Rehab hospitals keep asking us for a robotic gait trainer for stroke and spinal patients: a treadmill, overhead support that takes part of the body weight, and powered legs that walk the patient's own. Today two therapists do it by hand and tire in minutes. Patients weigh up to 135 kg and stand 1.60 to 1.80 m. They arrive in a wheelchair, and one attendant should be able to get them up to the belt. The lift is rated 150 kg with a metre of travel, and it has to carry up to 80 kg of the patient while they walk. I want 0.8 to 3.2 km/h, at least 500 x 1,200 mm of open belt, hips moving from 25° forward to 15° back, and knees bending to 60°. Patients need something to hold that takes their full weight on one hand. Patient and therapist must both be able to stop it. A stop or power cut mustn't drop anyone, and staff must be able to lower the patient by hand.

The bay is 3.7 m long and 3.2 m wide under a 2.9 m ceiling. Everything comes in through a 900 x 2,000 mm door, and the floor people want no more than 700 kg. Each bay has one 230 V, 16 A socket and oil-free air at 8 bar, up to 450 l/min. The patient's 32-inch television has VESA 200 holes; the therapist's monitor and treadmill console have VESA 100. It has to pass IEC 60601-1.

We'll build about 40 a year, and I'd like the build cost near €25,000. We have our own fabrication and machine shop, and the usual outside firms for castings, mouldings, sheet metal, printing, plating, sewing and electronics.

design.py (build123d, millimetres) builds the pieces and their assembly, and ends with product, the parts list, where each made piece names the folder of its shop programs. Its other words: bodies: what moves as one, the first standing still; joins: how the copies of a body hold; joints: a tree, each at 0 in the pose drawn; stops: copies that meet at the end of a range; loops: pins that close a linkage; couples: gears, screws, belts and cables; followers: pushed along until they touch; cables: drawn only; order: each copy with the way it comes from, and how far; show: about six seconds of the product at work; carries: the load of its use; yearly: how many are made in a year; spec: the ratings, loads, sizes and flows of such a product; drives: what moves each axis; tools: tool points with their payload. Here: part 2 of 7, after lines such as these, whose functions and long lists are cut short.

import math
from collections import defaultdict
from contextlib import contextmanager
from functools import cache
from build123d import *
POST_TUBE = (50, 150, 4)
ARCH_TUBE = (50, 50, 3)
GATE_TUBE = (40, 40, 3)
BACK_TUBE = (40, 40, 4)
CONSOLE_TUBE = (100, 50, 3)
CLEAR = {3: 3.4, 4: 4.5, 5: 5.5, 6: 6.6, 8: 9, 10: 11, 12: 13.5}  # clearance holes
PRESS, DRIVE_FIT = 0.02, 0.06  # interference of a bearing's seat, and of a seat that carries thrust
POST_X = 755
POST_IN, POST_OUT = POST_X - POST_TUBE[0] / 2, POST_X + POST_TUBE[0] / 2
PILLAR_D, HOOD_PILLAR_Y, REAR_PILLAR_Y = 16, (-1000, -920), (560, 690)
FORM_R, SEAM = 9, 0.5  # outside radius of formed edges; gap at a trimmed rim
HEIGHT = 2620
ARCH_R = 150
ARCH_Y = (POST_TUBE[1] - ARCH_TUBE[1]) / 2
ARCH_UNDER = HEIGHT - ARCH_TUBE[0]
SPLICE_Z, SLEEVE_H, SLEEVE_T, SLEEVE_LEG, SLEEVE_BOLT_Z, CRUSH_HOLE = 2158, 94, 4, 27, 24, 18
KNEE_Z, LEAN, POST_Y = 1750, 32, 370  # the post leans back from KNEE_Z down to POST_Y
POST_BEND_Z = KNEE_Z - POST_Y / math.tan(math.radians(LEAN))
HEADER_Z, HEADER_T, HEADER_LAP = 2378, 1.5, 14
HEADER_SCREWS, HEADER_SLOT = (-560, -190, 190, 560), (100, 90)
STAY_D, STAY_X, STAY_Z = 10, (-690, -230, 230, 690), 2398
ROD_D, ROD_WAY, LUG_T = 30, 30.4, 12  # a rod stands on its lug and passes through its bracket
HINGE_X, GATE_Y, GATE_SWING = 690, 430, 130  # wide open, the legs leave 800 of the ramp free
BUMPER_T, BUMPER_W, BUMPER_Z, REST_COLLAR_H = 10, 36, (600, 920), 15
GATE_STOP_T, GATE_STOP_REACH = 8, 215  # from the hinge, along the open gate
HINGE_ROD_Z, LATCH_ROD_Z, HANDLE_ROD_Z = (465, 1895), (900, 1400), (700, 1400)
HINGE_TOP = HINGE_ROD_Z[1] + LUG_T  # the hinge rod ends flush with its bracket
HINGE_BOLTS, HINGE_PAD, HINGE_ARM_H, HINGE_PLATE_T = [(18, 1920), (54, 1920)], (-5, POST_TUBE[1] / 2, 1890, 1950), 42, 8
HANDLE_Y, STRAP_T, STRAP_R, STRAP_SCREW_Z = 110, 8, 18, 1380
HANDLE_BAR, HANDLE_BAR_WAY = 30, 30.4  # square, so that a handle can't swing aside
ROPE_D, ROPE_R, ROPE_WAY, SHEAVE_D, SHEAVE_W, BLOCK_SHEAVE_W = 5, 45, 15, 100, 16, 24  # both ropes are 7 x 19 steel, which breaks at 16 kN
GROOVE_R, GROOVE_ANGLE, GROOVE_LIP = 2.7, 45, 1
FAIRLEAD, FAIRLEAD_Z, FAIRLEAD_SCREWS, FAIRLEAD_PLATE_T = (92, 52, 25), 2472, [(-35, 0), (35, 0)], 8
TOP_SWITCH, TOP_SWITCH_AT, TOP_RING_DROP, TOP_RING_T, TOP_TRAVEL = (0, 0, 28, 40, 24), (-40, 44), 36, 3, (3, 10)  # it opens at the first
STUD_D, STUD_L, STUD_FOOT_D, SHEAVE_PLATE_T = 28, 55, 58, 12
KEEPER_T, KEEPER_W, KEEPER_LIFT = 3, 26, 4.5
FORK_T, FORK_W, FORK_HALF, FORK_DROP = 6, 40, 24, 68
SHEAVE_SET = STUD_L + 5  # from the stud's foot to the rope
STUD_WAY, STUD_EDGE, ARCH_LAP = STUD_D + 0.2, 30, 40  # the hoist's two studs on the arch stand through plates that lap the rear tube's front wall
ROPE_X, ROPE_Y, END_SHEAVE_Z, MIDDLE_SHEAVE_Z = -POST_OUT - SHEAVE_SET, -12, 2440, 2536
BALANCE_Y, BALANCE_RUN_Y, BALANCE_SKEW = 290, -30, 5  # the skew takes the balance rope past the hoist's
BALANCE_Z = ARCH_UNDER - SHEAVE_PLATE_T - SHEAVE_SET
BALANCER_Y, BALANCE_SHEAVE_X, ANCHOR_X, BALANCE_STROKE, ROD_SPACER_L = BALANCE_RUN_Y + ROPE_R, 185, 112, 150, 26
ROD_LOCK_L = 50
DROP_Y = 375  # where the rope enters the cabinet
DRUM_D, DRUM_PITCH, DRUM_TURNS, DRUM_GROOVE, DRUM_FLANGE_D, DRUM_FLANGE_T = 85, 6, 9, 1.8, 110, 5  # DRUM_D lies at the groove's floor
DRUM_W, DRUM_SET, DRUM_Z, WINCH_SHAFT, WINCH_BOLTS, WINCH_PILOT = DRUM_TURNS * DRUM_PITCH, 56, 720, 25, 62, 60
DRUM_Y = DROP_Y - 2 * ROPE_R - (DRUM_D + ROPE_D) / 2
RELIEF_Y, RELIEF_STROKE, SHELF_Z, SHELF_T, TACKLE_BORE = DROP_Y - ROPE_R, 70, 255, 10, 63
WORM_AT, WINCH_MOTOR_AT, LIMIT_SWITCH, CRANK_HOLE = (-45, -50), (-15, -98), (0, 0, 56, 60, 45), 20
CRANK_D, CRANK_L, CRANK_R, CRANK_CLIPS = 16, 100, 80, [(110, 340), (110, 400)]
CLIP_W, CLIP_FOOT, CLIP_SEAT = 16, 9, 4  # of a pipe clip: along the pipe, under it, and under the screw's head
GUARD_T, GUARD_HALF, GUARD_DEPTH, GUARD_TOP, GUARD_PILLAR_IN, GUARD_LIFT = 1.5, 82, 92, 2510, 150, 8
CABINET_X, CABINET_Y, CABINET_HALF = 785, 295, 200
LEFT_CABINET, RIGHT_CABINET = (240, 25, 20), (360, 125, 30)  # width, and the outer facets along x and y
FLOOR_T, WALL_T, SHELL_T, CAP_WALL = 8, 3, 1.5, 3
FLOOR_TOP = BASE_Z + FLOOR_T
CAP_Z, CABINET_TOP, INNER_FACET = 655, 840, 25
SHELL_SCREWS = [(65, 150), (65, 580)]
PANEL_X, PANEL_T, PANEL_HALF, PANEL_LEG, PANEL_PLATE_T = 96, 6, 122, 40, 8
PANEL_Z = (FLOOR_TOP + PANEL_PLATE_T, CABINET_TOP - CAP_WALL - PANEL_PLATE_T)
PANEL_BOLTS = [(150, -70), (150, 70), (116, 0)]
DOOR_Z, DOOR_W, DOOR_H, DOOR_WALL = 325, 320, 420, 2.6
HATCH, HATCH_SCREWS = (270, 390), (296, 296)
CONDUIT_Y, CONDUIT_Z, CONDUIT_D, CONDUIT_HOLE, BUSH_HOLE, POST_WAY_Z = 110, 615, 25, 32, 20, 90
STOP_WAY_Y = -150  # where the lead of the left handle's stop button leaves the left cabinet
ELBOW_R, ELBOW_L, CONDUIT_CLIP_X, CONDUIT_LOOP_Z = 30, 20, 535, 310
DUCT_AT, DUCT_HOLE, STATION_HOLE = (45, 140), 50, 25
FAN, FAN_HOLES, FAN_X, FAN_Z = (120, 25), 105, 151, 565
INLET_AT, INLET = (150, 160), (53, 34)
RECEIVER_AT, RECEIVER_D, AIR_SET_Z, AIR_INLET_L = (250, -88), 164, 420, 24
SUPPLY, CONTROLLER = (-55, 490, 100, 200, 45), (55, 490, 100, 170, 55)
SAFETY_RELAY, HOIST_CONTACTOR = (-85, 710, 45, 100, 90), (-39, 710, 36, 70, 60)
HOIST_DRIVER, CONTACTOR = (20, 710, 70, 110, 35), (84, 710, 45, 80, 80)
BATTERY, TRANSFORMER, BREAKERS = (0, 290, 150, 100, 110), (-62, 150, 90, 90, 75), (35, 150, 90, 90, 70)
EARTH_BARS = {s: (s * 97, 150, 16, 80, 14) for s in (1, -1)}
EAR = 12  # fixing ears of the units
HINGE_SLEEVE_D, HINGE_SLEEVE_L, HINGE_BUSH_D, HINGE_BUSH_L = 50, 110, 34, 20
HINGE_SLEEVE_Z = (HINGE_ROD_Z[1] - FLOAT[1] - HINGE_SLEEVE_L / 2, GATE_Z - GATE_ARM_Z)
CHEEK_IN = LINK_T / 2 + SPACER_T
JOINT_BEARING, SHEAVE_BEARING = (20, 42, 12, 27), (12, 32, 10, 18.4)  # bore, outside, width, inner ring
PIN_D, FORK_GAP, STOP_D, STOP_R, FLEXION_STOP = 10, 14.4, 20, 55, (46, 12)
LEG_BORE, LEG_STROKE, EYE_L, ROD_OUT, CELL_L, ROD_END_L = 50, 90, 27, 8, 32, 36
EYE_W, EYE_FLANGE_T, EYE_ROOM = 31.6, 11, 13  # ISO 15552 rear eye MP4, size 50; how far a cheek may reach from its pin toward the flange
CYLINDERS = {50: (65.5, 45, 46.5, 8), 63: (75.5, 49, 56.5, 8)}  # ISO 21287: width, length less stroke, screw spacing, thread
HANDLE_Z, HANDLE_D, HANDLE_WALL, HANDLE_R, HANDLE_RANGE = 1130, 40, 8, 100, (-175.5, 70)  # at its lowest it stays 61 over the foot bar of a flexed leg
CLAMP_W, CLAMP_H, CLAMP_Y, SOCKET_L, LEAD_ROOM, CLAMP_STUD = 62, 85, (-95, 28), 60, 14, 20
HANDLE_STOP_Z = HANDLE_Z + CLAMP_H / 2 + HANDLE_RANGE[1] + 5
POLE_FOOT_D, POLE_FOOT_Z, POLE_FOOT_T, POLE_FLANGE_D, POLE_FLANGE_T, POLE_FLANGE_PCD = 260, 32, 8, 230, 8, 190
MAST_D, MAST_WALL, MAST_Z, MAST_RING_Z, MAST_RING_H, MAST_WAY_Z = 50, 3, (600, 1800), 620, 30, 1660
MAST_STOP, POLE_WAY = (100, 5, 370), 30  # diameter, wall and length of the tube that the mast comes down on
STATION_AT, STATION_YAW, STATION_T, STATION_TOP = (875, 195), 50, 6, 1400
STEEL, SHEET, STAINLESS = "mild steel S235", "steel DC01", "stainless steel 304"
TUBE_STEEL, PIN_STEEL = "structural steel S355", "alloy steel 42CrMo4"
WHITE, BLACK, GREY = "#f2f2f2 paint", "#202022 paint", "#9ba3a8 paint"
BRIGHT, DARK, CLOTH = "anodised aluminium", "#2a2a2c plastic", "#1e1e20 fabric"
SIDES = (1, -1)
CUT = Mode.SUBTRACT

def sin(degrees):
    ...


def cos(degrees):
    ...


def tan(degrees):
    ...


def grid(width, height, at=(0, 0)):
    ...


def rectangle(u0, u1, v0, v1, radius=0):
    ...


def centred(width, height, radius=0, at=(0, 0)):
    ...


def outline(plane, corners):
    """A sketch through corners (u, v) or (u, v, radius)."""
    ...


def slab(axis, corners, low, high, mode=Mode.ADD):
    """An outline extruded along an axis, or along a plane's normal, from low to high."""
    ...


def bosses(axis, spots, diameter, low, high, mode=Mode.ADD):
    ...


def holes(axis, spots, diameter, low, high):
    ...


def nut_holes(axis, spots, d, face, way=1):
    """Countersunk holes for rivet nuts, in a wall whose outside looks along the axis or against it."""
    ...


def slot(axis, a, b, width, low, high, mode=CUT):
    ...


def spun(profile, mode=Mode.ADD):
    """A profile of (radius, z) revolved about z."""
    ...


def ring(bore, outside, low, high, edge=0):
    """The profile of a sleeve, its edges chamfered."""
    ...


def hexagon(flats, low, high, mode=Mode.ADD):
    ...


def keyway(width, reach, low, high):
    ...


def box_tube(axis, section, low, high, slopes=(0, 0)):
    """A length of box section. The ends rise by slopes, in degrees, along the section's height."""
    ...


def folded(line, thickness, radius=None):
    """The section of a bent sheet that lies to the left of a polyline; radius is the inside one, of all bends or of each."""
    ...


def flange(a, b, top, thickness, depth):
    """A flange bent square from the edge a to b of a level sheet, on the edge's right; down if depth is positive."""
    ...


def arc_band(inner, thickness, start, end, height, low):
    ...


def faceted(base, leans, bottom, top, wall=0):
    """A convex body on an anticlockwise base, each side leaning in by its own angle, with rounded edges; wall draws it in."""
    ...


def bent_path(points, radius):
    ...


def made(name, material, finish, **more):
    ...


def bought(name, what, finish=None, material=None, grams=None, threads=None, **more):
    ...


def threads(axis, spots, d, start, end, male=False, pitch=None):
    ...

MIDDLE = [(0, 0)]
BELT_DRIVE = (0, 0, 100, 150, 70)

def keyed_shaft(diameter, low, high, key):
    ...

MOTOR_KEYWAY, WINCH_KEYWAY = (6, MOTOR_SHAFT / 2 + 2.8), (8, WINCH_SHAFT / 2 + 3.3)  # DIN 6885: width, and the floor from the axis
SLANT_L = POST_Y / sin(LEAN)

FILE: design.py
@made("Crush sleeve", STEEL, WHITE)
def make_crush_sleeve():
    with BuildPart() as sleeve:  # welded through the tube, so that a bolt clamps solid steel
        spun(ring(CLEAR[10], CRUSH_HOLE - 0.06, -POST_TUBE[0] / 2, POST_TUBE[0] / 2, 0.5))
    return sleeve.part


@made("Sleeve half", STEEL, WHITE)
def make_sleeve_half():
    half = POST_TUBE[1] / 2 + SLEEVE_T + 0.3
    with BuildPart() as sleeve:
        slab("z", folded([(SLEEVE_T - SLEEVE_LEG, -half), (SLEEVE_T, -half), (SLEEVE_T, half), (SLEEVE_T - SLEEVE_LEG, half)], SLEEVE_T), -SLEEVE_H / 2, SLEEVE_H / 2)
        holes("x", grid(2 * ARCH_Y, 2 * SLEEVE_BOLT_Z), CLEAR[10], 0, SLEEVE_T)
    return sleeve.part


ARCH_H = HEIGHT - ARCH_TUBE[0] / 2 - SPLICE_Z
ARCH_PATH = [(-POST_X, 0, 0), (-POST_X, 0, ARCH_H), (POST_X, 0, ARCH_H), (POST_X, 0, 0)]
HEADER_SCREW_Z = ARCH_UNDER + HEADER_LAP - 4
HEADER_HOLES = [(x, HEADER_SCREW_Z) for x in HEADER_SCREWS] + [(x, STAY_Z) for x in STAY_X]


@made("Arch tube", STEEL, WHITE)
def make_arch_tube():
    width, height, wall = ARCH_TUBE
    path, start = bent_path(ARCH_PATH, ARCH_R), Plane(ARCH_PATH[0])
    with BuildPart() as arch:
        sweep(outline(start, centred(width, height, 1.5 * wall)), path)
        sweep(outline(start, centred(width - 2 * wall, height - 2 * wall, 0.5 * wall)), path, mode=CUT)
        holes("x", [(0, SLEEVE_BOLT_Z)], CRUSH_HOLE, -POST_OUT, POST_OUT)
        nut_holes("y", [(x, HEADER_SCREW_Z - SPLICE_Z) for x in HEADER_SCREWS], 4, -height / 2, -1)
    return arch.part


@made("Arch spacer", STEEL, WHITE)
def make_arch_spacer():
    gap = ARCH_Y - ARCH_TUBE[1] / 2
    with BuildPart() as spacer:
        box_tube("y", GATE_TUBE, -gap, gap)
        holes("z", MIDDLE, 18, -GATE_TUBE[1], GATE_TUBE[1])  # for the balancer's lines
    return spacer.part


def header_panel(rear):
    """A face of the header with half of its underside; the outside lies at y < 0."""
    half, top, face = POST_IN + 8, ARCH_UNDER + HEADER_LAP + 4, POST_TUBE[1] / 2 + HEADER_T
    seam, bend = -0.5, HEADER_Z + 2 * HEADER_T
    with BuildPart() as panel:
        slab("y", [(-half, bend + 3), (-POST_IN + 2, bend + 3), (-POST_IN + 2, bend), (POST_IN - 2, bend), (POST_IN - 2, bend + 3), (half, bend + 3), (half, top, ARCH_R - 12), (-half, top, ARCH_R - 12)], -face, HEADER_T - face)
        slab("x", [(-face, bend), (-face, HEADER_Z, 2 * HEADER_T), (seam, HEADER_Z), (seam, HEADER_Z + HEADER_T), (HEADER_T - face, HEADER_Z + HEADER_T, HEADER_T), (HEADER_T - face, bend)], 2 - POST_IN, POST_IN - 2)
        holes("y", HEADER_HOLES, CLEAR[4], -face, 0)
        slab("z", centred(*HEADER_SLOT, 8, (0, -ROPE_Y if rear else ROPE_Y)), HEADER_Z, HEADER_Z + HEADER_T, CUT)  # the rope's thimble rises through it
        if rear:
            rope = -(BALANCE_Y - face) * tan(BALANCE_SKEW)
            holes("y", [(rope, BALANCE_Z)], 18, -face, 0)  # for the balance rope
            slab("y", rectangle(rope - SHEAVE_SET - 6, rope - SHEAVE_SET + ARCH_TUBE[0] + 6, ARCH_UNDER - 6, HEIGHT, 3), -face, 0, CUT)  # for the balance arm
    return panel.part


@made("Header stay", STEEL, "zinc steel")
def make_header_stay():
    return guide_rod(STAY_D, POST_TUBE[1], 4, depth=13)  # holds the two panels' lower edges apart


def snap_bush(hole, bore, wall):
    """A bushing whose flange lies under z = 0, with a barb behind the wall."""
    r = hole / 2 - 0.1
    with BuildPart() as bush:
        spun([(bore / 2, -3, 1), (r + 2, -3, 1), (r + 2, 0), (r, 0), (r, wall), (r + 0.6, wall), (r - 0.5, wall + 5.5), (r - 1.5, wall + 5.5), (r - 1.5, 0), (bore / 2, 0)])
    return bush.part


@bought("Cable bush", "snap-in bushing for a 20 hole in a 4 wall, bore 15, nylon", "black plastic", "PA6", 2)
def make_cable_bush():
    return snap_bush(BUSH_HOLE, 15, POST_TUBE[2])


@bought("Mast bush", "snap-in bushing for a 20 hole in a 5.5 wall, bore 15, nylon", "black plastic", "PA6", 2)
def make_mast_bush():
    return snap_bush(BUSH_HOLE, 15, MAST_D / 2 - math.sqrt((MAST_D / 2 - MAST_WALL) ** 2 - (BUSH_HOLE / 2 + 0.5) ** 2))


@bought("Conduit bush", "snap-in bushing for a 32 hole in a 3 wall, bore 26, nylon", "black plastic", "PA6", 4)
def make_conduit_bush():
    return snap_bush(CONDUIT_HOLE, CONDUIT_D + 1, WALL_T)


@bought("Conduit elbow", "swivelling snap-in elbow for 25 conduit and a 32 hole in a 3 wall, nylon", "black plastic", "PA6", 22)
def make_conduit_elbow():
    bore, outside, back = CONDUIT_D + 1, CONDUIT_HOLE + 2, -3 - ELBOW_R
    with BuildPart() as elbow:  # its mouth looks along x
        add(snap_bush(CONDUIT_HOLE, bore, WALL_T))
        with BuildSketch(Plane.XY.offset(-3)) as section:
            Circle(outside / 2 - 0.5)
            Circle(bore / 2, mode=CUT)
        revolve(section.sketch, Axis((ELBOW_R, 0, -3), (0, -1, 0)), 90)
        bosses("x", [(0, back)], outside, ELBOW_R, ELBOW_R + ELBOW_L)
        holes("x", [(0, back)], bore, ELBOW_R, ELBOW_R + ELBOW_L)
    return elbow.part


def pipe_clip(bore, screw):
    """It stands on z = 0, and the pipe lies along y."""
    axis = CLIP_FOOT + round(bore) / 2
    with BuildPart() as clip:
        slab("y", rectangle(-bore / 2 - 4, bore / 2 + 4, 0, axis + 0.3 * bore, 2), -CLIP_W / 2, CLIP_W / 2)
        holes("y", [(0, axis)], bore, -CLIP_W / 2, CLIP_W / 2)
        holes("z", MIDDLE, 10.5, CLIP_SEAT, axis)
        holes("z", MIDDLE, CLEAR[screw], 0, CLIP_SEAT)
    return clip.part


@bought("Conduit clip", "pipe clip 25, nylon", "white plastic", "PA6", 7)
def make_conduit_clip():
    return pipe_clip(CONDUIT_D, 5)


@bought("Floor bush", "snap-in bushing for a 50 hole in an 8 wall, bore 45, nylon", "black plastic", "PA6", 7)
def make_floor_bush():
    return snap_bush(DUCT_HOLE, DUCT_HOLE - 5, FLOOR_T)


@bought("Station bush", "snap-in bushing for a 25 hole in a 3 wall, bore 20, nylon", "black plastic", "PA6", 3)
def make_station_bush():
    return snap_bush(STATION_HOLE, STATION_HOLE - 5, CONSOLE_TUBE[2])


@bought("Handle bush", "cable gland M10 x 1.5 for a lead of 3 to 5, nylon", "black plastic", "PA6", 3, threads("z", MIDDLE, 10, 0, -8, True))
def make_handle_bush():
    with BuildPart() as gland:
        spun([(2.1, -8), (4.5, -8), (5, -7.5), (5, 0), (6, 0), (6, 14, 3), (2.1, 14)])
        hexagon(13, 0, 4)
        holes("z", MIDDLE, 4.2, 0, 4)
    return gland.part


@bought("Pole bush", "snap-in bushing for a 30 hole in an 8 wall, bore 25, nylon", "black plastic", "PA6", 4)
def make_pole_bush():
    return snap_bush(POLE_WAY, POLE_WAY - 5, POLE_FLANGE_T)


@bought("Crank plug", "snap-in blanking plug for a 20 hole in a 3 wall, nylon", "white plastic", "PA6", 2)
def make_crank_plug():
    r = CRANK_HOLE / 2 - 0.1
    with BuildPart() as plug:  # pulled out to lower the patient by hand
        spun([(0, -3), (r + 2, -3, 1), (r + 2, 0), (r, 0), (r, CAP_WALL), (r + 0.6, CAP_WALL), (r - 0.5, CAP_WALL + 5.5), (r - 1.5, CAP_WALL + 5.5), (r - 1.5, 0), (0, 0)])
    return plug.part


@bought("Rope guide", "four-roller fairlead for 5 mm wire rope, hardened rollers 18 on needle bearings, 1 kN across", "blackened steel", "steel", 420)
def make_rope_guide():
    width, depth, height = FAIRLEAD
    with BuildPart() as guide:  # its rollers are drawn with the frame as one
        slab("z", centred(width, depth, 6), -height, 0)
        slab("z", centred(46, 46, 2), -height, 0, CUT)
        bosses("x", [(s * 13, -15.5) for s in SIDES], 18, -24, 24)
        bosses("y", [(s * 13, -9.5) for s in SIDES], 18, -24, 24)
        holes("z", FAIRLEAD_SCREWS, CLEAR[6], -height, 0)
    return guide.part


@made("Guide plate", STEEL, WHITE)
def make_guide_plate():
    with BuildPart() as plate:  # takes the fairlead's side load to the arch
        slab("z", [(-60, -24, 6), (46, -24, 6), (46, 24, 6), (-5, SHEAVE_SET + SHEAVE_PLATE_T, 4), (-85, SHEAVE_SET + SHEAVE_PLATE_T, 4)], 0, FAIRLEAD_PLATE_T)
        holes("z", MIDDLE, ROPE_WAY, 0, FAIRLEAD_PLATE_T)
        holes("z", FAIRLEAD_SCREWS, 6, 0, FAIRLEAD_PLATE_T)
        holes("z", [(TOP_SWITCH_AT[0] + run, TOP_SWITCH_AT[1]) for _, run in unit_screws(TOP_SWITCH)], 5, 0, FAIRLEAD_PLATE_T)
    return plate.part


TOP_LIMIT = "hoist limit switch with a sprung ring round the rope, stroke 10, 2 NC"


@bought("Top switch", TOP_LIMIT, "yellow plastic", "PA6", 70)
def make_top_switch():
    with BuildPart() as switch:
        add(panel_unit(TOP_SWITCH))
        holes("z", MIDDLE, 8.2, 4, TOP_SWITCH[4])
    return switch.part


@bought("Top switch ring", TOP_LIMIT, "stainless steel", "steel", 25)
def make_top_switch_ring():
    rope, low = (-TOP_SWITCH_AT[1], -TOP_SWITCH_AT[0]), TOP_RING_DROP + TOP_RING_T
    with BuildPart() as lever:  # the stop on the rope lifts it, wherever the relief piston stands
        bosses("z", MIDDLE, 8, 4 + TOP_TRAVEL[1], TOP_RING_DROP)
        slot("z", (0, 0), rope, 12, TOP_RING_DROP, low, Mode.ADD)
        bosses("z", [rope], 30, TOP_RING_DROP, low)
        holes("z", [rope], ROPE_WAY, TOP_RING_DROP, low)
    return lever.part


@bought("Rope stop", "swaged stop 20 x 16 for 5 mm wire rope", "blackened steel", "steel", 35)
def make_rope_stop():
    with BuildPart() as stop:
        spun(ring(ROPE_D, 20, -16, 0, 1))
    return stop.part


@made("Header front", SHEET, GREY)
def make_header_front():
    return header_panel(False)


@made("Header back", SHEET, GREY)
def make_header_back():
    return header_panel(True)


def lug(corners, hole=CLEAR[10]):
    with BuildPart() as plate:
        slab("z", corners, 0, LUG_T)
        holes("z", MIDDLE, hole, 0, LUG_T)
    return plate.part


def post_middle(z):
    """y of the post's centre line at a height."""
    return min(max((KNEE_Z - z) * tan(LEAN), 0), POST_Y)


@made("Rod lug", STEEL, WHITE)
def make_rod_lug():
    return lug([(POST_IN - HINGE_X, -70), (POST_IN - HINGE_X, 8), (20, 24, 10), (-24, 24, 20), (-24, -24, 20)])


@made("Hinge bracket", STEEL, WHITE)
def make_hinge_bracket():
    reach, front = POST_IN - LUG_T - HINGE_X, HINGE_PAD[0] - GATE_Y
    return lug([(reach, front), (reach, 30), (-30, 30, 22), (-10, front, 15)], ROD_WAY)


@made("Hinge arm", STEEL, WHITE)
def make_hinge_arm():
    front, rear, low, high = HINGE_PAD
    with BuildPart() as arm:  # bolted to the post, so that the bracket goes on after the gate and its rod
        slab("x", [(front, low, 8), (GATE_Y + 30, low, 3), (GATE_Y + 30, low + HINGE_ARM_H, 3), (rear + 20, low + HINGE_ARM_H, 10), (rear, high, 8), (front, high, 8)], 0, LUG_T)
        holes("x", HINGE_BOLTS, 10, 0, LUG_T)
    return arm.part

@made("Hinge plate", STEEL, WHITE)
def make_hinge_plate():
    with BuildPart() as plate:
        slab("x", rectangle(*HINGE_PAD, 12), 0, HINGE_PLATE_T)
        holes("x", HINGE_BOLTS, CLEAR[10], 0, HINGE_PLATE_T)
    return plate.part


@made("Latch bracket", STEEL, WHITE)
def make_latch_bracket():
    reach, front = HINGE_X - POST_IN, post_middle(LATCH_ROD_Z[1]) - GATE_Y - 20
    return lug([(reach, front), (10, front, 15), (32, 30, 22), (-28, 30, 22), (reach, front + 110, 40)], ROD_WAY)


@made("Handle lug", TUBE_STEEL, WHITE)
def make_handle_lug():
    root = POST_Y - POST_TUBE[1] / 2 - HANDLE_Y
    return lug([(-22, root), (-29, 30, 10), (-29, -30, 10), (29, -30, 10), (29, 30, 10), (22, root)])


@made("Handle shoe", STEEL, WHITE)
def make_handle_shoe():
    half = HANDLE_BAR_WAY / 2
    with BuildPart() as shoe:  # keeps the square bar from turning
        slab("z", centred(50, 52, 5), 0, LUG_T)
        slab("z", rectangle(-25, half, -half, half), 0, LUG_T, CUT)
    return shoe.part


@made("Handle spacer", STEEL, WHITE)
def make_handle_spacer():
    with BuildPart() as tube:  # stands on the shoe, round the bar, and keeps the clamp up
        box_tube("z", BACK_TUBE, 0, HANDLE_Z - CLAMP_H / 2 + HANDLE_RANGE[0] - HANDLE_ROD_Z[0] - LUG_T)
    return tube.part


STRAP_Y = HANDLE_Y - HANDLE_BAR / 2
STRAP_BEND_Z = KNEE_Z - (STRAP_Y + POST_TUBE[1] / 2 / cos(LEAN)) / tan(LEAN)


@made("Rod strap", TUBE_STEEL, WHITE)
def make_rod_strap():
    with BuildPart() as strap:
        slab("x", folded([(STRAP_Y, STRAP_SCREW_Z - 20), (STRAP_Y, STRAP_BEND_Z), (STRAP_Y - 160 * sin(LEAN), STRAP_BEND_Z + 160 * cos(LEAN))], STRAP_T, STRAP_R), -16, 16)
        holes("y", [(0, STRAP_SCREW_Z)], CLEAR[8], STRAP_Y - STRAP_T, STRAP_Y)
    return strap.part


def guide_rod(diameter, length, thread, ends=(0, 1), depth=None):
    depth = depth or 2.5 * thread
    with BuildPart() as rod:
        bosses("z", MIDDLE, diameter, 0, length)
        for end in ends:
            holes("z", MIDDLE, thread, end * (length - depth), end * (length - depth) + depth)
    return rod.part


@made("Hinge rod", STAINLESS, "stainless steel")
def make_hinge_rod():
    length = HINGE_TOP - HINGE_ROD_Z[0]
    with BuildPart() as rod:
        add(guide_rod(ROD_D, length, 10, (0,)))
        holes("z", MIDDLE, 12, length - 30, length)  # a screw and washer tie the bracket, which is the gate's upper stop, to the rod
    return rod.part


@made("Latch rod", STAINLESS, "stainless steel")
def make_latch_rod():
    return guide_rod(ROD_D, LATCH_ROD_Z[1] + LUG_T + 4 - LATCH_ROD_Z[0], 10, (0,))


@made("Handle rod", PIN_STEEL, "chrome")
def make_handle_rod():
    with BuildPart() as rod:  # bright bar, quenched and tempered as sold (+QT, 28 to 32 HRC), hard chromed
        slab("z", centred(HANDLE_BAR, HANDLE_BAR), 0, HANDLE_ROD_Z[1] - HANDLE_ROD_Z[0])
        holes("z", MIDDLE, 10, 0, 25)
        holes("y", [(0, STRAP_SCREW_Z - HANDLE_ROD_Z[0])], 8, -HANDLE_BAR, HANDLE_BAR)
        holes("y", [(0, HANDLE_STOP_Z - HANDLE_ROD_Z[0])], 6, -1, HANDLE_BAR)
    return rod.part


@made("Rest sleeve", "acetal (POM)", "#f2f2f2 plastic")
def make_rest_sleeve():
    with BuildPart() as sleeve:  # the gate stands and swings on it when the balancer is off
        spun(ring(ROD_D + 0.5, 44, 0, HINGE_SLEEVE_Z[1] - HINGE_SLEEVE_L / 2 - HINGE_ROD_Z[0] - REST_COLLAR_H, 0.8))
    return sleeve.part


@bought("Rest collar", "quick-release clamp collar 30 x 54 x 15 with cam lever, holds 1.5 kN", "black anodised aluminium", "aluminium", 85)
def make_rest_collar():
    with BuildPart() as collar:  # set to the patient's leg, it keeps the shanks off the treadmill when the gate is let down
        spun(ring(ROD_D, 54, 0, REST_COLLAR_H, 0.5))
        arc_band(26, 6, 120, 220, 9, 3)  # lever, shut
        slab("z", rectangle(-27, 0, -0.75, 0.75), 0, REST_COLLAR_H, CUT)
    return collar.part


OPEN_GATE = Pos(HINGE_X, GATE_Y) * Rot(0, 0, -GATE_SWING)  # the open gate runs along its -x
GATE_STOP_Y = GATE_TUBE[0] / 2 + BUMPER_T
GATE_STOP_ROOT = (POST_Y + POST_TUBE[1] / 2 - GATE_Y - (GATE_STOP_Y + GATE_STOP_T) * cos(GATE_SWING)) / sin(GATE_SWING)


@made("Gate stop", STEEL, WHITE)
def make_gate_stop():
    with BuildPart() as plate:  # stands aslant on the left post's back, and the weld fills the vee at its edge
        slab("y", [(-GATE_STOP_ROOT, BUMPER_Z[0]), (-GATE_STOP_ROOT, BUMPER_Z[1]), (-GATE_STOP_REACH, BUMPER_Z[1], 8), (-GATE_STOP_REACH, BUMPER_Z[0], 8)], 0, GATE_STOP_T)
    return plate.part


@made("Gate bumper", "rubber", "#e4e4e4 rubber")
def make_gate_bumper():
    with BuildPart() as strip:  # the far end of the open gate's lower arm lies against it
        slab("y", rectangle(0, BUMPER_W, *BUMPER_Z, 8), 0, BUMPER_T)
    return strip.part


GUARDS = {
    "Foot guard": (POST_BEND_Z - CABINET_TOP - GUARD_LIFT, 0, LEAN / 2),
    "Slant guard": (SLANT_L, -LEAN / 2, -LEAN / 2),
    "Head guard": (GUARD_TOP - KNEE_Z, LEAN / 2, 0),
}
GUARD_SCREWS = {"Foot guard": [(200, -50), (245, 50)], "Slant guard": [(GUARD_PILLAR_IN + 30, -50), (SLANT_L - GUARD_PILLAR_IN - 30, 50)], "Head guard": [(GUARD_PILLAR_IN / 2, 50), (320, 50)]}


def guard(name, lid=False):
    """A channel along x, its back at z = 0 and its flanges down; +y is the post's rear side."""
    (length, low, high), t = GUARDS[name], GUARD_T
    half = GUARD_HALF - 2 * t
    starts = [(s * half * tan(low) + 1.5, s * half) for s in SIDES]
    ends = [(length + s * half * tan(high) - 1.5, s * half) for s in SIDES]
    with BuildPart() as channel:
        slab("z", [starts[1], ends[1], ends[0], starts[0]], -t, 0)
        flange(starts[1], ends[1], 0, t, GUARD_DEPTH - 1)
        flange(ends[0], starts[0], 0, t, GUARD_DEPTH - 1)
        if lid:
            flange((ends[1][0], 3 - half), (ends[0][0], half - 3), 0, t, GUARD_DEPTH - 1)
        holes("z", GUARD_SCREWS[name], CLEAR[6], -t, 0)
    return channel.part


@made("Foot guard", SHEET, GREY)
def make_foot_guard():
    return guard("Foot guard")


@made("Slant guard", SHEET, GREY)
def make_slant_guard():
    return guard("Slant guard")


@made("Head guard", SHEET, GREY)
def make_head_guard():
    return guard("Head guard", lid=True)


@made("Guard pillar", STEEL, WHITE)
def make_guard_pillar():
    return guide_rod(PILLAR_D, GUARD_DEPTH - GUARD_T, 6, (1,))


# ---- Rope sheaves and weight support


def sheave_wheel(width, bearings):
    rim, half, seat, floor = SHEAVE_D / 2, width / 2, (SHEAVE_BEARING[1] - 0.08) / 2, -bearings * SHEAVE_BEARING[2] / 2
    apex = ROPE_R - ROPE_D / 2 + GROOVE_R - GROOVE_R / sin(GROOVE_ANGLE / 2)
    mouth = (rim - apex) * tan(GROOVE_ANGLE / 2)
    with BuildPart() as sheave:  # a round groove with flared flanks, and a seat for 6201 bearings
        spun([(13.5, -half), (rim, -half), (rim, -mouth, GROOVE_LIP), (apex, 0, GROOVE_R), (rim, mouth, GROOVE_LIP), (rim, half), (seat + 0.5, half), (seat, half - 0.5), (seat, floor), (13.5, floor)])
    return sheave.part


@made("Sheave", "acetal (POM)", "#b4bee0 plastic")
def make_sheave():
    return sheave_wheel(SHEAVE_W, 1)


@made("Block sheave", "acetal (POM)", "#b4bee0 plastic")
def make_block_sheave():
    return sheave_wheel(BLOCK_SHEAVE_W, 2)  # it carries both falls of the rope: 3 kN, on bearings that stand 6.2 kN


def sheave_stud(foot):
    with BuildPart() as stud:
        spun([(0, 0), *foot, (STUD_D / 2, STUD_L - 12), (9, STUD_L - 6), (9, STUD_L), (6, STUD_L), (6, STUD_L - 26), (0, STUD_L - 26)])
    return stud.part


@made("Sheave stud", STEEL, WHITE)
def make_sheave_stud():
    return sheave_stud([(STUD_D / 2 - 0.5, 0), (STUD_D / 2, 0.5)])


@made("Post stud", STEEL, WHITE)
def make_post_stud():
    rim = STUD_FOOT_D / 2
    return sheave_stud([(rim - 0.5, 0), (rim, 0.5), (rim, 7), (rim - 1, 8), (STUD_D / 2, 8, 3)])  # its foot spreads the load over the post's wall


KEEPER_Z = SHEAVE_BEARING[2] / 2 + KEEPER_LIFT


@made("Rope keeper", STEEL, "zinc steel")
def make_rope_keeper():
    reach, top = SHEAVE_D / 2 + 2 + KEEPER_T, KEEPER_Z + KEEPER_T
    with BuildPart() as keeper:  # keeps a slack rope in the groove, and the sheave on its bearing
        slab("y", folded([(reach, -SHEAVE_W / 2 - 1), (reach, top), (-KEEPER_W / 2, top)], KEEPER_T), -KEEPER_W / 2, KEEPER_W / 2)
        holes("z", MIDDLE, 12.5, KEEPER_Z, top)
    return keeper.part


@made("Keeper spacer", STEEL, "zinc steel")
def make_keeper_spacer():
    with BuildPart() as spacer:
        spun(ring(12.2, 18, 0, KEEPER_LIFT))
    return spacer.part


def sheave_plate(corners, spots=(), hole=0):
    with BuildPart() as plate:
        slab("z", corners, 0, SHEAVE_PLATE_T)
        if spots:
            holes("z", spots, hole, 0, SHEAVE_PLATE_T)
    return plate.part


@made("Middle sheave plate", STEEL, WHITE)
def make_middle_sheave_plate():
    low, high = FAIRLEAD_Z + FAIRLEAD_PLATE_T - MIDDLE_SHEAVE_Z, ARCH_UNDER - MIDDLE_SHEAVE_Z
    top = high + ARCH_LAP  # welded along its top and along the tube's lower corner
    return sheave_plate([(-STUD_EDGE, low), (STUD_EDGE, low), (STUD_EDGE, top), (-80, top), (-80, high)], MIDDLE, STUD_WAY)


@made("End sheave plate", STEEL, WHITE)
def make_end_sheave_plate():
    tube = -POST_OUT - ROPE_X - ROPE_R
    inner, low = tube + ARCH_LAP, -2 * STUD_EDGE  # welded along its inner edge and along the tube's outer corner
    return sheave_plate([(tube, low), (inner, low), (inner, STUD_EDGE), (-STUD_EDGE, STUD_EDGE, 10), (-STUD_EDGE, -STUD_EDGE, 10)], MIDDLE, STUD_WAY)


@made("Turning sheave plate", STEEL, WHITE)
def make_turning_sheave_plate():
    return sheave_plate(centred(60, 130, 5))


BALANCE_FRAME = Pos(0, BALANCE_Y) * Rot(0, 0, BALANCE_SKEW)  # the balance rope hangs on its z axis, and leaves along -y
BALANCE_ARM_X, BALANCE_ARM_END = SHEAVE_SET - ARCH_TUBE[0] / 2, 10
BALANCE_ARM_L = (BALANCE_Y - POST_TUBE[1] / 2) / cos(BALANCE_SKEW) + BALANCE_ARM_X * tan(BALANCE_SKEW) + BALANCE_ARM_END


@made("Balance arm", STEEL, WHITE)
def make_balance_arm():
    with BuildPart() as beam:  # its root meets the arch tube's corners, with a spacer behind it: 875 N on the rope is 28 MPa there
        box_tube("z", ARCH_TUBE, 0, BALANCE_ARM_L, (BALANCE_SKEW, 0))
    return beam.part


@made("Arm sheave plate", STEEL, WHITE)
def make_arm_sheave_plate():
    top = HEIGHT - 8 - BALANCE_Z + ROPE_R
    return sheave_plate([(-28, -25, 10), (28, -25, 10), (48, top, 5), (-62, top, 5)])


def cylinder_bolts(bore):
    return grid(CYLINDERS[bore][2], CYLINDERS[bore][2])


@made("Balancer bracket", STEEL, WHITE)
def make_balancer_bracket():
    with BuildPart() as plate:
        slab("z", [(-42, -42, 6), (42, -42, 6), (BALANCER_Y + 65, ARCH_UNDER - BALANCE_Z), (BALANCER_Y - 65, ARCH_UNDER - BALANCE_Z)], 0, SHEAVE_PLATE_T)
        holes("z", cylinder_bolts(TACKLE_BORE), CLEAR[8], 0, SHEAVE_PLATE_T)
        slot("z", (0, 0), (0, -50), 26, 0, SHEAVE_PLATE_T)
    return plate.part


@made("Rope anchor", STEEL, WHITE)
def make_rope_anchor():
    top = ARCH_UNDER - BALANCE_Z
    return sheave_plate([(-14, -16, 8), (12, -16, 8), (10, top), (-30, top)], MIDDLE, ROPE_D + 1.5)  # the balance rope's swaged stop lies behind the hole


def cylinder_barrel(bore, stroke, eye=False, lock=0):
    """An ISO 21287 compact cylinder; its front face lies at z = 0, and the ports face +y. lock: the length of a rod lock before it."""
    width, length = CYLINDERS[bore][0], CYLINDERS[bore][1] + stroke + lock
    with BuildPart() as barrel:
        slab("z", centred(width, width, 7), -length, 0)
        for u in (-8, 8):  # sensor slots
            for s in SIDES:
                slab("z", centred(6, 5, 0, (s * width / 2, u)), 12 - length, -12 - lock, CUT)
        holes("z", MIDDLE, bore, 14 - length, -14 - lock)
        holes("z", MIDDLE, 16.2, -14 - lock, 0)
        holes("z", cylinder_bolts(bore), 8, -16, 0)
        bosses("y", [(0, z) for z in sorted({-8, -8 - lock, 8 - length})], 13, width / 2, width / 2 + 8)  # push-in fittings, G1/8
        if eye:  # the eye is bushed down to the 10 pin and drawn with its bush as one
            slab("z", centred(width - 1, width - 1, 7), -length - EYE_FLANGE_T, -length)
            slab("x", [(-13, -length), (-13, -length - EYE_L - 13, 13), (13, -length - EYE_L - 13, 13), (13, -length)], -EYE_W / 2, EYE_W / 2)
            holes("x", [(0, -length - EYE_L)], PIN_D, -CHEEK_IN, CHEEK_IN)
    return barrel.part


def cylinder_rod(bore, stroke, lock=0):
    """Piston and rod; the rod's end, tapped M10, lies at z = 0."""
    back = 14.1 - CYLINDERS[bore][1] - stroke - lock - ROD_OUT
    thick = CYLINDERS[bore][1] - 28.2
    with BuildPart() as rod:
        spun([(0, back), (bore / 2 - 0.1, back), (bore / 2 - 0.1, back + thick), (8, back + thick), (8, 0), (5, 0), (5, -16), (0, -16)])
    return rod.part


ROD_THREAD = threads("z", MIDDLE, 10, 0, -16)
ROD_LOCK = "spring-applied self-tightening rod lock for 6 kN"
BALANCER = f"compact air cylinder 63 x 150, ISO 21287, low friction, pulls 1750 N at 6 bar, with {ROD_LOCK}, piloted check valve in its port and stroke sensor"
RELIEF = f"compact air cylinder 63 x 70, ISO 21287, low friction, pulls 2040 N at 7 bar, with {ROD_LOCK}, end buffers, hose-burst valve in its port and stroke sensor"


@bought("Balancer barrel", BALANCER, BRIGHT, "aluminium", 2400, threads("z", cylinder_bolts(TACKLE_BORE), 8, 0, -16))
def make_balancer_barrel():
    return cylinder_barrel(TACKLE_BORE, BALANCE_STROKE, lock=ROD_LOCK_L)


@bought("Balancer rod", BALANCER, "chrome", "steel", 530, ROD_THREAD)
def make_balancer_rod():
    return cylinder_rod(TACKLE_BORE, BALANCE_STROKE, ROD_LOCK_L)


@bought("Relief barrel", RELIEF, BRIGHT, "aluminium", 1900, threads("z", cylinder_bolts(TACKLE_BORE), 8, 0, -16))
def make_relief_barrel():
    return cylinder_barrel(TACKLE_BORE, RELIEF_STROKE, lock=ROD_LOCK_L)


@bought("Relief rod", RELIEF, "chrome", "steel", 400, ROD_THREAD)
def make_relief_rod():
    return cylinder_rod(TACKLE_BORE, RELIEF_STROKE, ROD_LOCK_L)


def load_cell():
    with BuildPart() as cell:
        spun([(0, -12), (4.4, -12), (5, -11.4), (5, 0), (9, 0), (13, 4), (13, CELL_L - 4), (9, CELL_L), (5, CELL_L), (5, CELL_L - 18), (0, CELL_L - 18)])
    return cell.part


CELL_THREADS = threads("z", MIDDLE, 10, 0, -12, True) + threads("z", MIDDLE, 10, CELL_L, CELL_L - 18)


@bought("Load cell", "in-line load cell 5 kN, M10 stud and M10 thread, 2 mV/V", "stainless steel", "steel", 110, CELL_THREADS)
def make_load_cell():
    return load_cell()


@bought("Rope load cell", "in-line load cell 10 kN, breaks over 30 kN, M10 stud and M10 thread, 2 mV/V", "stainless steel", "steel", 115, CELL_THREADS)
def make_rope_load_cell():
    return load_cell()


EYE_TOP, EYE_WIRE, EYE_SHANK, HOIST_EYE_SHANK = 45, 10, 17, 45


def eye_bolt(shank):
    with BuildPart() as eye:
        spun([(0, -shank), (4.1, -shank), (5, 0.9 - shank), (5, 0), (12.5, 0), (12.5, 3.6), (3, 8), (0, 8)])
        with Locations((0, 0, EYE_TOP / 2 + 0.1)):
            Torus((EYE_TOP - EYE_WIRE) / 2, EYE_WIRE / 2 - 0.1, rotation=(90, 0, 0))
    return eye.part


@bought("Eye bolt", "eye bolt DIN580 M10, 230 kg, steel C15E", "blackened steel", "steel", 93, threads("z", MIDDLE, 10, 0, -EYE_SHANK, True))
def make_eye_bolt():
    return eye_bolt(EYE_SHANK)


@bought("Hoist eye", "eye bolt with a long shank M10 x 45, 230 kg, steel C15E", "blackened steel", "steel", 110, threads("z", MIDDLE, 10, 0, -HOIST_EYE_SHANK, True))
def make_hoist_eye():
    return eye_bolt(HOIST_EYE_SHANK)


@made("Sheave fork", STEEL, "zinc steel")
def make_sheave_fork():
    half, ear = FORK_HALF, FORK_W / 2
    with BuildPart() as fork:
        slab("y", folded([(-half, ear), (-half, -FORK_DROP), (half, -FORK_DROP), (half, ear)], FORK_T), -ear, ear)
        holes("x", MIDDLE, 12.5, -half, half)
        holes("z", MIDDLE, CLEAR[10], -FORK_DROP, 0)
    return fork.part


@made("Fork spacer", STEEL, "zinc steel")
def make_fork_spacer():
    with BuildPart() as spacer:
        spun(ring(12.2, 18, 0, FORK_HALF - FORK_T - KEEPER_T - SHEAVE_BEARING[2]))
    return spacer.part


@made("Block keeper", STEEL, "zinc steel")
def make_block_keeper():
    reach, top = SHEAVE_D / 2 + 2 + KEEPER_T, FORK_HALF - FORK_T
    with BuildPart() as keeper:  # two of them close round a moving sheave, 2 from its rim, where the rope runs on and off
        slab("y", folded([(reach, 0.3), (reach, top), (-reach, top), (-reach, 0.3)], KEEPER_T), -KEEPER_W / 2, KEEPER_W / 2)
        holes("z", MIDDLE, 12.5, top - KEEPER_T, top)
    return keeper.part


@made("Rod spacer", STEEL, "zinc steel")
def make_rod_spacer():
    with BuildPart() as spacer:
        spun(ring(10.2, 18, 0, ROD_SPACER_L, 0.3))
    return spacer.part


@made("Cylinder shelf", STEEL, "zinc steel")
def make_cylinder_shelf():
    wall = ROPE_X + CABINET_X + PANEL_X
    with BuildPart() as shelf:
        slab("z", [(-wall, -60), (40, -45, 6), (40, 45, 6), (-wall, 60)], 0, SHELF_T)
        holes("z", cylinder_bolts(TACKLE_BORE), CLEAR[8], 0, SHELF_T)
        holes("z", MIDDLE, 30, 0, SHELF_T)
    return shelf.part


WINCH = "two-stage worm gear motor 24 V 300 W, 8 rpm, 140 N m, with brake and encoder; last stage 50:1, self-locking, holds 400 N m; a crank pushed onto its worm's 10 mm square uncouples motor and brake"
LIMIT_SCREWS = [(s * (LIMIT_SWITCH[3] + EAR) / 2, 0) for s in SIDES]


@bought("Winch motor", WINCH, "grey paint", "aluminium", 9500, threads("z", grid(WINCH_BOLTS, WINCH_BOLTS), 8, 0, -16) + threads("z", LIMIT_SCREWS, 5, -90, -80))
def make_winch_motor():
    with BuildPart() as motor:
        slab("z", centred(110, 110, 12), -90, 0)
        bosses("z", MIDDLE, WINCH_PILOT, 0, 3)
        bosses("y", [WORM_AT], 40, -55, 90)
        slab("y", centred(10, 10, 1, WORM_AT), 90, 106)
        slab("z", rectangle(-57, 10, -125, -55, 8), -80, -20)  # first stage
        bosses("z", [WINCH_MOTOR_AT], 80, -220, -80)
        holes("z", LIMIT_SCREWS, 5, -90, -80)
        holes("z", MIDDLE, WINCH_SHAFT + 0.2, -50, 3)
        holes("z", grid(WINCH_BOLTS, WINCH_BOLTS), 8, -16, 0)
    return motor.part


@bought("Limit switch", "geared cam limit switch for a winch shaft, 6 turns, with a lower contact and a final contact at each end, 3 NC", "yellow plastic", "PA6", 320)
def make_limit_switch():
    return panel_unit(LIMIT_SWITCH)  # its drive pin in the winch shaft's rear end is left off


@bought("Winch shaft", WINCH, "steel", "steel", 530)
def make_winch_shaft():
    return keyed_shaft(WINCH_SHAFT, -49.5, DRUM_SET + DRUM_W / 2 + 2, (WINCH_KEYWAY[0], DRUM_SET - 23, DRUM_SET + 23))  # key DIN 6885 8 x 7


@cache
def drum_barrel():
    bore, rim, half, edge = WINCH_SHAFT / 2, DRUM_D / 2 + DRUM_GROOVE, DRUM_W / 2, 2.5
    with BuildPart() as barrel:  # the groove runs out in the chamfers
        spun([(bore, 0.5 - half), (bore + 0.5, -half), (rim - edge, -half), (rim, edge - half), (rim, half - edge), (rim - edge, half), (bore + 0.5, half), (bore, half - 0.5)])
    return barrel.part


@made("Rope drum", STEEL, "zinc steel")
def make_rope_drum():
    middle, half = DRUM_D / 2 + GROOVE_R, DRUM_W / 2
    with BuildPart() as turn:
        with BuildLine() as lead:
            Helix(DRUM_PITCH, DRUM_PITCH, middle)
        with BuildSketch(Plane.XZ) as section:
            with Locations((middle, 0)):
                Circle(GROOVE_R)
        sweep(section.sketch, lead.wire(), is_frenet=True)
    with BuildPart() as drum:  # 4.7 turns work, about the relief sheave's plane: the rope meets the groove at 2.8 degrees at the most
        add(drum_barrel())
        for k in range(-1, DRUM_TURNS + 1):
            add(Pos(0, 0, k * DRUM_PITCH - half) * turn.part, mode=CUT)
        keyway(*WINCH_KEYWAY, -half, half)
        holes("y", MIDDLE, 8, 0, DRUM_D)
    return drum.part


@made("Drum flange", STEEL, "zinc steel")
def make_drum_flange():
    with BuildPart() as flange_plate:
        spun(ring(50, DRUM_FLANGE_D, 0, DRUM_FLANGE_T))
        holes("z", [(-DRUM_D / 2 - ROPE_D, 0)], ROPE_D + 1.5, 0, DRUM_FLANGE_T)  # the rope's swaged stop lies behind this hole, and three turns stay on the drum
    return flange_plate.part


@bought("Hand crank", "hand crank 80 with a 10 mm square socket in a shank of 16 x 100, and a turning handle", "blackened steel", "steel", 260)
def make_hand_crank():
    with BuildPart() as crank:  # lowers the patient 5.7 a turn
        bosses("z", MIDDLE, CRANK_D, -CRANK_L, 0)
        slot("z", (0, 0), (CRANK_R, 0), 22, 0, 8, Mode.ADD)
        bosses("z", [(CRANK_R, 0)], 20, 8, 78)
        slab("z", centred(10.2, 10.2), -CRANK_L, 16 - CRANK_L, CUT)
    return crank.part


@bought("Crank clip", "pipe clip 16, nylon", "white plastic", "PA6", 4)
def make_crank_clip():
    return pipe_clip(CRANK_D - DRIVE_FIT, 4)


# ---- Cabinets


def cabinet_plan(size):
    width, along, back = size
    h = CABINET_HALF
    return [(INNER_FACET, -h), (width - along, -h), (width, back - h), (width, h - back), (width - along, h), (INNER_FACET, h), (0, h - INNER_FACET), (0, INNER_FACET - h)]


def cabinet_feet(size):
    return [(size[0] - size[1] - 18, s * (CABINET_HALF - 45)) for s in SIDES]


WALL_BOLTS = [(28, s * 80) for s in SIDES]
RECEIVER_BOLTS = [(RECEIVER_AT[0] + x, RECEIVER_AT[1] + y) for x, y in grid(60, 60)]


def cabinet_floor(size, more=()):
    plan, rail = cabinet_plan(size), POST_OUT - CABINET_X
    with BuildPart() as floor:
        slab("z", [(rail, -CABINET_HALF), *plan[1:5], (rail, CABINET_HALF)], 0, FLOOR_T)
        holes("z", [*PANEL_BOLTS, *more], CLEAR[8], 0, FLOOR_T)
        holes("z", WALL_BOLTS, 8, 0, FLOOR_T)
        holes("z", [(DUCT_AT[0], s * DUCT_AT[1]) for s in SIDES], DUCT_HOLE, 0, FLOOR_T)  # cable ways
    return floor.part


@made("Left cabinet floor", STEEL, BLACK)
def make_left_cabinet_floor():
    with BuildPart() as floor:
        add(cabinet_floor(LEFT_CABINET))
        for x in range(176, 225, 16):  # air inlets
            slot("z", (x, -100), (x, 100), 8, 0, FLOOR_T)
    return floor.part


@made("Right cabinet floor", STEEL, BLACK)
def make_right_cabinet_floor():
    return cabinet_floor(RIGHT_CABINET, RECEIVER_BOLTS)


WALL_HALF = CABINET_HALF - SHELL_T


@made("Cabinet wall", STEEL, WHITE)
def make_cabinet_wall():
    h, f = WALL_HALF, INNER_FACET
    with BuildPart() as wall:
        slab("z", folded([(90, h), (f, h), (0, h - f), (0, f - h), (f, -h), (90, -h)], WALL_T), FLOOR_TOP + 2 * WALL_T, CAP_Z - SEAM)
        slab("y", folded([(0, FLOOR_TOP + 2 * WALL_T), (0, FLOOR_TOP), (42, FLOOR_TOP)], WALL_T), -100, 100)
        holes("z", WALL_BOLTS, CLEAR[8], FLOOR_TOP, FLOOR_TOP + WALL_T)
        for s in SIDES:
            nut_holes("y", SHELL_SCREWS, 5, s * h, s)
        holes("x", [(s * CONDUIT_Y, CONDUIT_Z) for s in SIDES], CONDUIT_HOLE, 0, WALL_T)
        holes("x", [(STOP_WAY_Y, CONDUIT_Z)], CLEAR[10], 0, WALL_T)
    return wall.part


def cabinet_shell(size, rear):
    """rear: the side of y on which the back lies."""
    line = cabinet_plan(size)[:6]
    line[0], line[-1] = (INNER_FACET + 3, -CABINET_HALF), (INNER_FACET + 3, CABINET_HALF)
    back = (rear * (CABINET_HALF - 3), rear * CABINET_HALF)
    with BuildPart() as shell:
        slab("z", folded(line, SHELL_T, 3), FLOOR_TOP, CAP_Z - SEAM)
        holes("y", SHELL_SCREWS, CLEAR[5], -CABINET_HALF, CABINET_HALF)
        for z in range(230, 300, 16):  # air inlets
            slot("y", (FAN_X - 40, z), (FAN_X + 40, z), 6, *back)
        for rise in range(-50, 51, 10):  # a round grille before the fan
            half = math.sqrt((FAN[0] / 2 - 6) ** 2 - rise**2)
            slot("y", (FAN_X - half, FAN_Z + rise), (FAN_X + half, FAN_Z + rise), 6, *back)
        holes("y", grid(FAN_HOLES, FAN_HOLES, (FAN_X, FAN_Z)), 6.2, *back)
        slab("x", centred(*HATCH, 15, (0, DOOR_Z)), size[0] - SHELL_T, size[0], CUT)  # behind the side panel
        holes("x", grid(*HATCH_SCREWS, (0, DOOR_Z)), CLEAR[5], size[0] - SHELL_T, size[0])
        if rear > 0:
            slab("y", centred(INLET[0] + 0.5, INLET[1] + 0.5, 2, INLET_AT), *back, CUT)  # IEC 60320 inlet
        else:
            holes("y", [INLET_AT], 16.3, *back)  # air inlet
            holes("y", CRANK_CLIPS, 3.3, *back)
    return shell.part


@made("Left cabinet shell", SHEET, WHITE)
def make_left_cabinet_shell():
    return cabinet_shell(LEFT_CABINET, 1)


@made("Right cabinet shell", SHEET, WHITE)
def make_right_cabinet_shell():
    return cabinet_shell(RIGHT_CABINET, -1)


@cache
def cap_body(size, wall):
    return faceted(cabinet_plan(size), [19, 19, 7, 19, 19, 17, 4, 17], CAP_Z, CABINET_TOP, wall)


def cabinet_cap(size, way, plugs=()):
    with BuildPart() as cap:
        add(cap_body(size, 0))
        add(cap_body(size, CAP_WALL), mode=CUT)
        split(bisect_by=Plane.XY.offset(CAP_Z))
        holes("z", PANEL_BOLTS, CLEAR[8], CABINET_TOP - 10, CABINET_TOP)
        holes("z", [way], 24, CABINET_TOP - 10, CABINET_TOP)
        if plugs:
            holes("z", plugs, CRANK_HOLE, CABINET_TOP - 10, CABINET_TOP)
    return cap.part


STATION_WAY = (STATION_AT[0] - CABINET_X - 24, STATION_AT[1] - CABINET_Y - 14)  # the cables rise into the station's post here
CRANK_WAY = (PANEL_X + PANEL_T - WORM_AT[1], CABINET_Y - DRUM_Y - WORM_AT[0])  # over the winch's square


@made("Left cabinet cap", "ABS", "#f2f2f2 plastic")
def make_left_cabinet_cap():
    return cabinet_cap(LEFT_CABINET, STATION_WAY)


@made("Right cabinet cap", "ABS", "#f2f2f2 plastic")
def make_right_cabinet_cap():
    return cabinet_cap(RIGHT_CABINET, (-ROPE_X - CABINET_X, CABINET_Y - DROP_Y), [CRANK_WAY])

@cache
def door_body(wall):
    """The raised side panel as a solid: a boss between two ribs, on a base."""
    with BuildPart() as body:
        slab("z", centred(DOOR_W + 40, DOOR_H + 40), -30, DOOR_WALL - wall)
        add(faceted([c[:2] for c in centred(DOOR_W - 30, 270)], [55, 45, 55, 45], DOOR_WALL, 20, wall))
        for s in SIDES:
            add(faceted([c[:2] for c in centred(DOOR_W - 30, 34, 0, (0, s * 178))], [45] * 4, DOOR_WALL, 11, wall))
    return body.part


@made("Side panel", "ABS", "#f2f2f2 plastic")
def make_side_panel():
    with BuildPart() as panel:
        add(door_body(0))
        add(door_body(DOOR_WALL), mode=CUT)
        slab("z", centred(DOOR_W, DOOR_H), 0, 40, Mode.INTERSECT)
        holes("z", grid(*HATCH_SCREWS), CLEAR[5], 0, DOOR_WALL)
    return panel.part


@bought("Hatch screw", "captive panel screw M5x10, flat knurled head 16 with a coin slot", "white paint", "steel", 6, threads("z", MIDDLE, 5, -3, -10, True))
def make_hatch_screw():
    with BuildPart() as screw:
        spun([(0, -10), (2, -10), (2.5, -9.5), (2.5, 0), (8, 0), (8, 3.5, 1), (0, 3.5)])
        slab("z", centred(20, 2), 2, 3.5, CUT)
    return screw.part


@bought("Weld nut", "hexagon weld nut DIN 929, size 5", "steel", STEEL, 1.5, threads("z", MIDDLE, 5, 0, 4))
def make_weld_nut():
    with BuildPart() as nut:
        hexagon(10, 0, 4)
        holes("z", MIDDLE, 5, 0, 4)
    return nut.part


def unit_screws(unit):
    y, z, _, height, _ = unit
    return [(y, z + s * (height + EAR) / 2) for s in SIDES]


def equipment_panel(units):
    x, h = PANEL_X, PANEL_HALF
    with BuildPart() as panel:
        slab("z", folded([(x + PANEL_LEG, h), (x, h), (x, -h), (x + PANEL_LEG, -h)], PANEL_T), *PANEL_Z)
        holes("x", [spot for unit in units for spot in unit_screws(unit)], 5, x, x + PANEL_T)
    return panel.part


ELECTRICS = (SUPPLY, CONTROLLER, SAFETY_RELAY, HOIST_CONTACTOR, HOIST_DRIVER, CONTACTOR, BATTERY, TRANSFORMER, BREAKERS, EARTH_BARS[1])
AIR_SET, REGULATORS = (45, AIR_SET_Z, 100, 150, 60), (-65, 640, 70, 100, 55)


@made("Electrics panel", STEEL, "zinc steel")
def make_electrics_panel():
    return equipment_panel(ELECTRICS)


@made("Winch panel", STEEL, "zinc steel")
def make_winch_panel():
    shaft = (CABINET_Y - DRUM_Y, DRUM_Z)
    with BuildPart() as panel:
        add(equipment_panel((AIR_SET, REGULATORS, EARTH_BARS[-1])))
        holes("x", [shaft], WINCH_PILOT + 0.3, PANEL_X, PANEL_X + PANEL_T)
        holes("x", grid(WINCH_BOLTS, WINCH_BOLTS, shaft), CLEAR[8], PANEL_X, PANEL_X + PANEL_T)
    return panel.part


@made("Panel plate", STEEL, "zinc steel")
def make_panel_plate():
    with BuildPart() as plate:
        slab("z", rectangle(PANEL_X - 3, PANEL_X + 73, -PANEL_HALF, PANEL_HALF, 5), 0, PANEL_PLATE_T)
        holes("z", [CRANK_WAY], CRANK_HOLE + 3, 0, PANEL_PLATE_T)
        holes("z", PANEL_BOLTS, 8, 0, PANEL_PLATE_T)
    return plate.part


def panel_unit(unit, fins=False):
    """A boxed unit that stands on z = 0, with a fixing ear at each end of y and a row of plug-in terminals."""
    _, _, width, height, depth = unit
    with BuildPart() as box:
        slab("z", centred(width, height, 2), 0, depth)
        slab("z", centred(min(width, 30), height + 2 * EAR, 2), 0, 2)
        holes("z", [(0, s * (height + EAR) / 2) for s in SIDES], CLEAR[5], 0, 2)
        slab("z", centred(width - 10, 10, 0, (0, 10 - height / 2)), depth - 8, depth, CUT)
        if fins:
            for k in range(-2, 3):
                slab("z", centred(width / 12, height / 2, 0, (k * width / 6, 10)), depth - 5, depth, CUT)
    return box.part


@bought("Power supply", "enclosed power supply 230 V to 24 V 20 A, with battery charger and four fused outputs", "aluminium", "aluminium", 1300)
def make_power_supply():
    return panel_unit(SUPPLY, True)


@bought("Controller", "real-time controller 24 V 15 W, with CAN, Ethernet, HDMI and analogue ports", "grey plastic", "aluminium", 900)
def make_controller():
    return panel_unit(CONTROLLER, True)


@bought("Safety relay", "configurable safety relay 24 V, PL d, with eight two-channel inputs, a feedback loop, eight safe outputs 2 A and a signal output", "yellow plastic", "PA6", 300)
def make_safety_relay():
    return panel_unit(SAFETY_RELAY)


@bought("Hoist driver", "DC motor driver 24 V 20 A, with current limit, safe enable, brake output, encoder input and two limit inputs", "black plastic", "aluminium", 300)
def make_hoist_driver():
    return panel_unit(HOIST_DRIVER, True)


@bought("Contactor", "contactor 230 V 16 A, coil 24 V, with mirror contact", "grey plastic", "PA6", 450)
def make_contactor():
    return panel_unit(CONTACTOR)


@bought("Hoist contactor", "DC contactor 24 V 40 A, two poles, coil 24 V, with mirror contact", "grey plastic", "PA6", 300)
def make_hoist_contactor():
    return panel_unit(HOIST_CONTACTOR)


@bought("Battery", "sealed lead battery pack 24 V 7 Ah, with fuse", "black plastic", "ABS", 5000)
def make_battery():
    return panel_unit(BATTERY)


@bought("Transformer", "medical isolating transformer 230 V 150 VA, with thermal fuse", "black paint", "steel", 2400)
def make_transformer():
    return panel_unit(TRANSFORMER)


@bought("Breakers", "enclosed mains distributor 230 V: residual current breaker 30 mA, a circuit breaker D10 and two C6", "grey plastic", "PA6", 700)
def make_breakers():
    return panel_unit(BREAKERS)


@bought("Earth bar", "earth bar with six screw terminals for 2.5 mm2", "brass", "brass", 120)
def make_earth_bar():
    return panel_unit(EARTH_BARS[1])


STUD_FLANGE, RING_T, RING_L = 1, 0.8, 17.8


@bought("Earth stud", "earthing weld stud M5 x 16 with a collar of 12, steel, copper plated", "copper", STEEL, 3, threads("z", MIDDLE, 5, STUD_FLANGE, 16, True))
def make_earth_stud():
    with BuildPart() as stud:
        spun([(0, 0), (6, 0), (6, STUD_FLANGE), (2.5, STUD_FLANGE), (2.5, 15.5), (2, 16), (0, 16)])
    return stud.part


@bought("Ring terminal", "insulated ring lug for an M5 stud and 2.5 mm2", "tin", "copper", 1)
def make_ring_terminal():
    with BuildPart() as terminal:  # drawn with its sleeve as one
        spun(ring(5.3, 9.5, 0, RING_T))
        slab("z", rectangle(4, 9, -1.5, 1.5), 0, RING_T)
        bosses("x", [(0, 2)], 4.9, 7.3, RING_L)
    return terminal.part


@bought("Belt drive", "servo drive 230 V 1 kW, 15 A peak, with safe torque off in two channels", "grey plastic", "aluminium", 1500)
def make_belt_drive():
    return panel_unit(BELT_DRIVE, True)


@bought("Air set", "air service unit G1/4: dryer, 5 micron filter, branch, regulator 6 bar, pressure switch 5 bar, soft-start dump valve 24 V, open when unpowered", "grey plastic", "aluminium", 1600)
def make_air_set():
    _, _, width, height, depth = AIR_SET
    with BuildPart() as unit:
        add(panel_unit((0, 0, width, height, 12)))
        slab("z", rectangle(-width / 2, width / 2, 0, 40, 3), 12, depth)
        bosses("y", [(s * width / 4, 36) for s in SIDES], 40, 20 - height / 2, height / 2 - 5)  # bowls and knobs
    return unit.part


@bought("Pressure regulators", "pair of proportional pressure regulators 24 V, 0 to 7 bar for the relief and 0 to 6 bar for the balancer, with a monitored release valve for each of two rod locks", "grey plastic", "aluminium", 800)
def make_pressure_regulators():
    return panel_unit(REGULATORS)


@bought("Air inlet", "bulkhead air coupling M16 x 1, bore 7.2, with check valve and a push-in fitting for 10 mm tube", "brass", "brass", 60, threads("z", MIDDLE, 16, 0, -12, True, 1))
def make_air_inlet():
    with BuildPart() as inlet:
        spun([(0, -AIR_INLET_L), (7, -AIR_INLET_L), (7, -12), (8, -12), (8, 0), (6, 0), (6, 16), (4.8, 17), (4.8, 20), (6, 21), (5, 28), (0, 28)])
        hexagon(19, 0, 7)
        holes("z", MIDDLE, 7.2, -AIR_INLET_L, 28)
    return inlet.part


@bought("Air receiver", "air receiver 12 l, 11 bar, with safety valve and automatic drain", "#2a5caa paint", "steel", 7000, threads("z", grid(60, 60), 8, 0, 14))
def make_air_receiver():
    r = RECEIVER_D / 2
    with BuildPart() as tank:
        spun([(0, 0), (55, 0), (55, 25), (r, 45, 30), (r, 580, 40), (12, 620), (12, 640), (0, 640)])
        spun([(0, 25), (50, 28), (r - 3, 48, 30), (r - 3, 578, 40), (0, 618)], CUT)
        holes("z", grid(60, 60), 8, 0, 14)
    return tank.part


@bought("Fan", "cabinet fan 24 V 4 W, frame 120 x 25 with holes at 105, 135 m3/h", "black plastic", "PA6", 160)
def make_fan():
    side, depth = FAN
    with BuildPart() as fan:  # its blades are left off
        slab("z", centred(side, side, 4), 0, depth)
        holes("z", MIDDLE, side - 4.4, 0, depth)
        bosses("z", MIDDLE, 42, 1, depth)
        for spoke in ((side - 2, 4), (4, side - 2)):
            slab("z", centred(*spoke), depth - 3, depth)
        holes("z", grid(FAN_HOLES, FAN_HOLES), 4.3, 0, depth)
    return fan.part
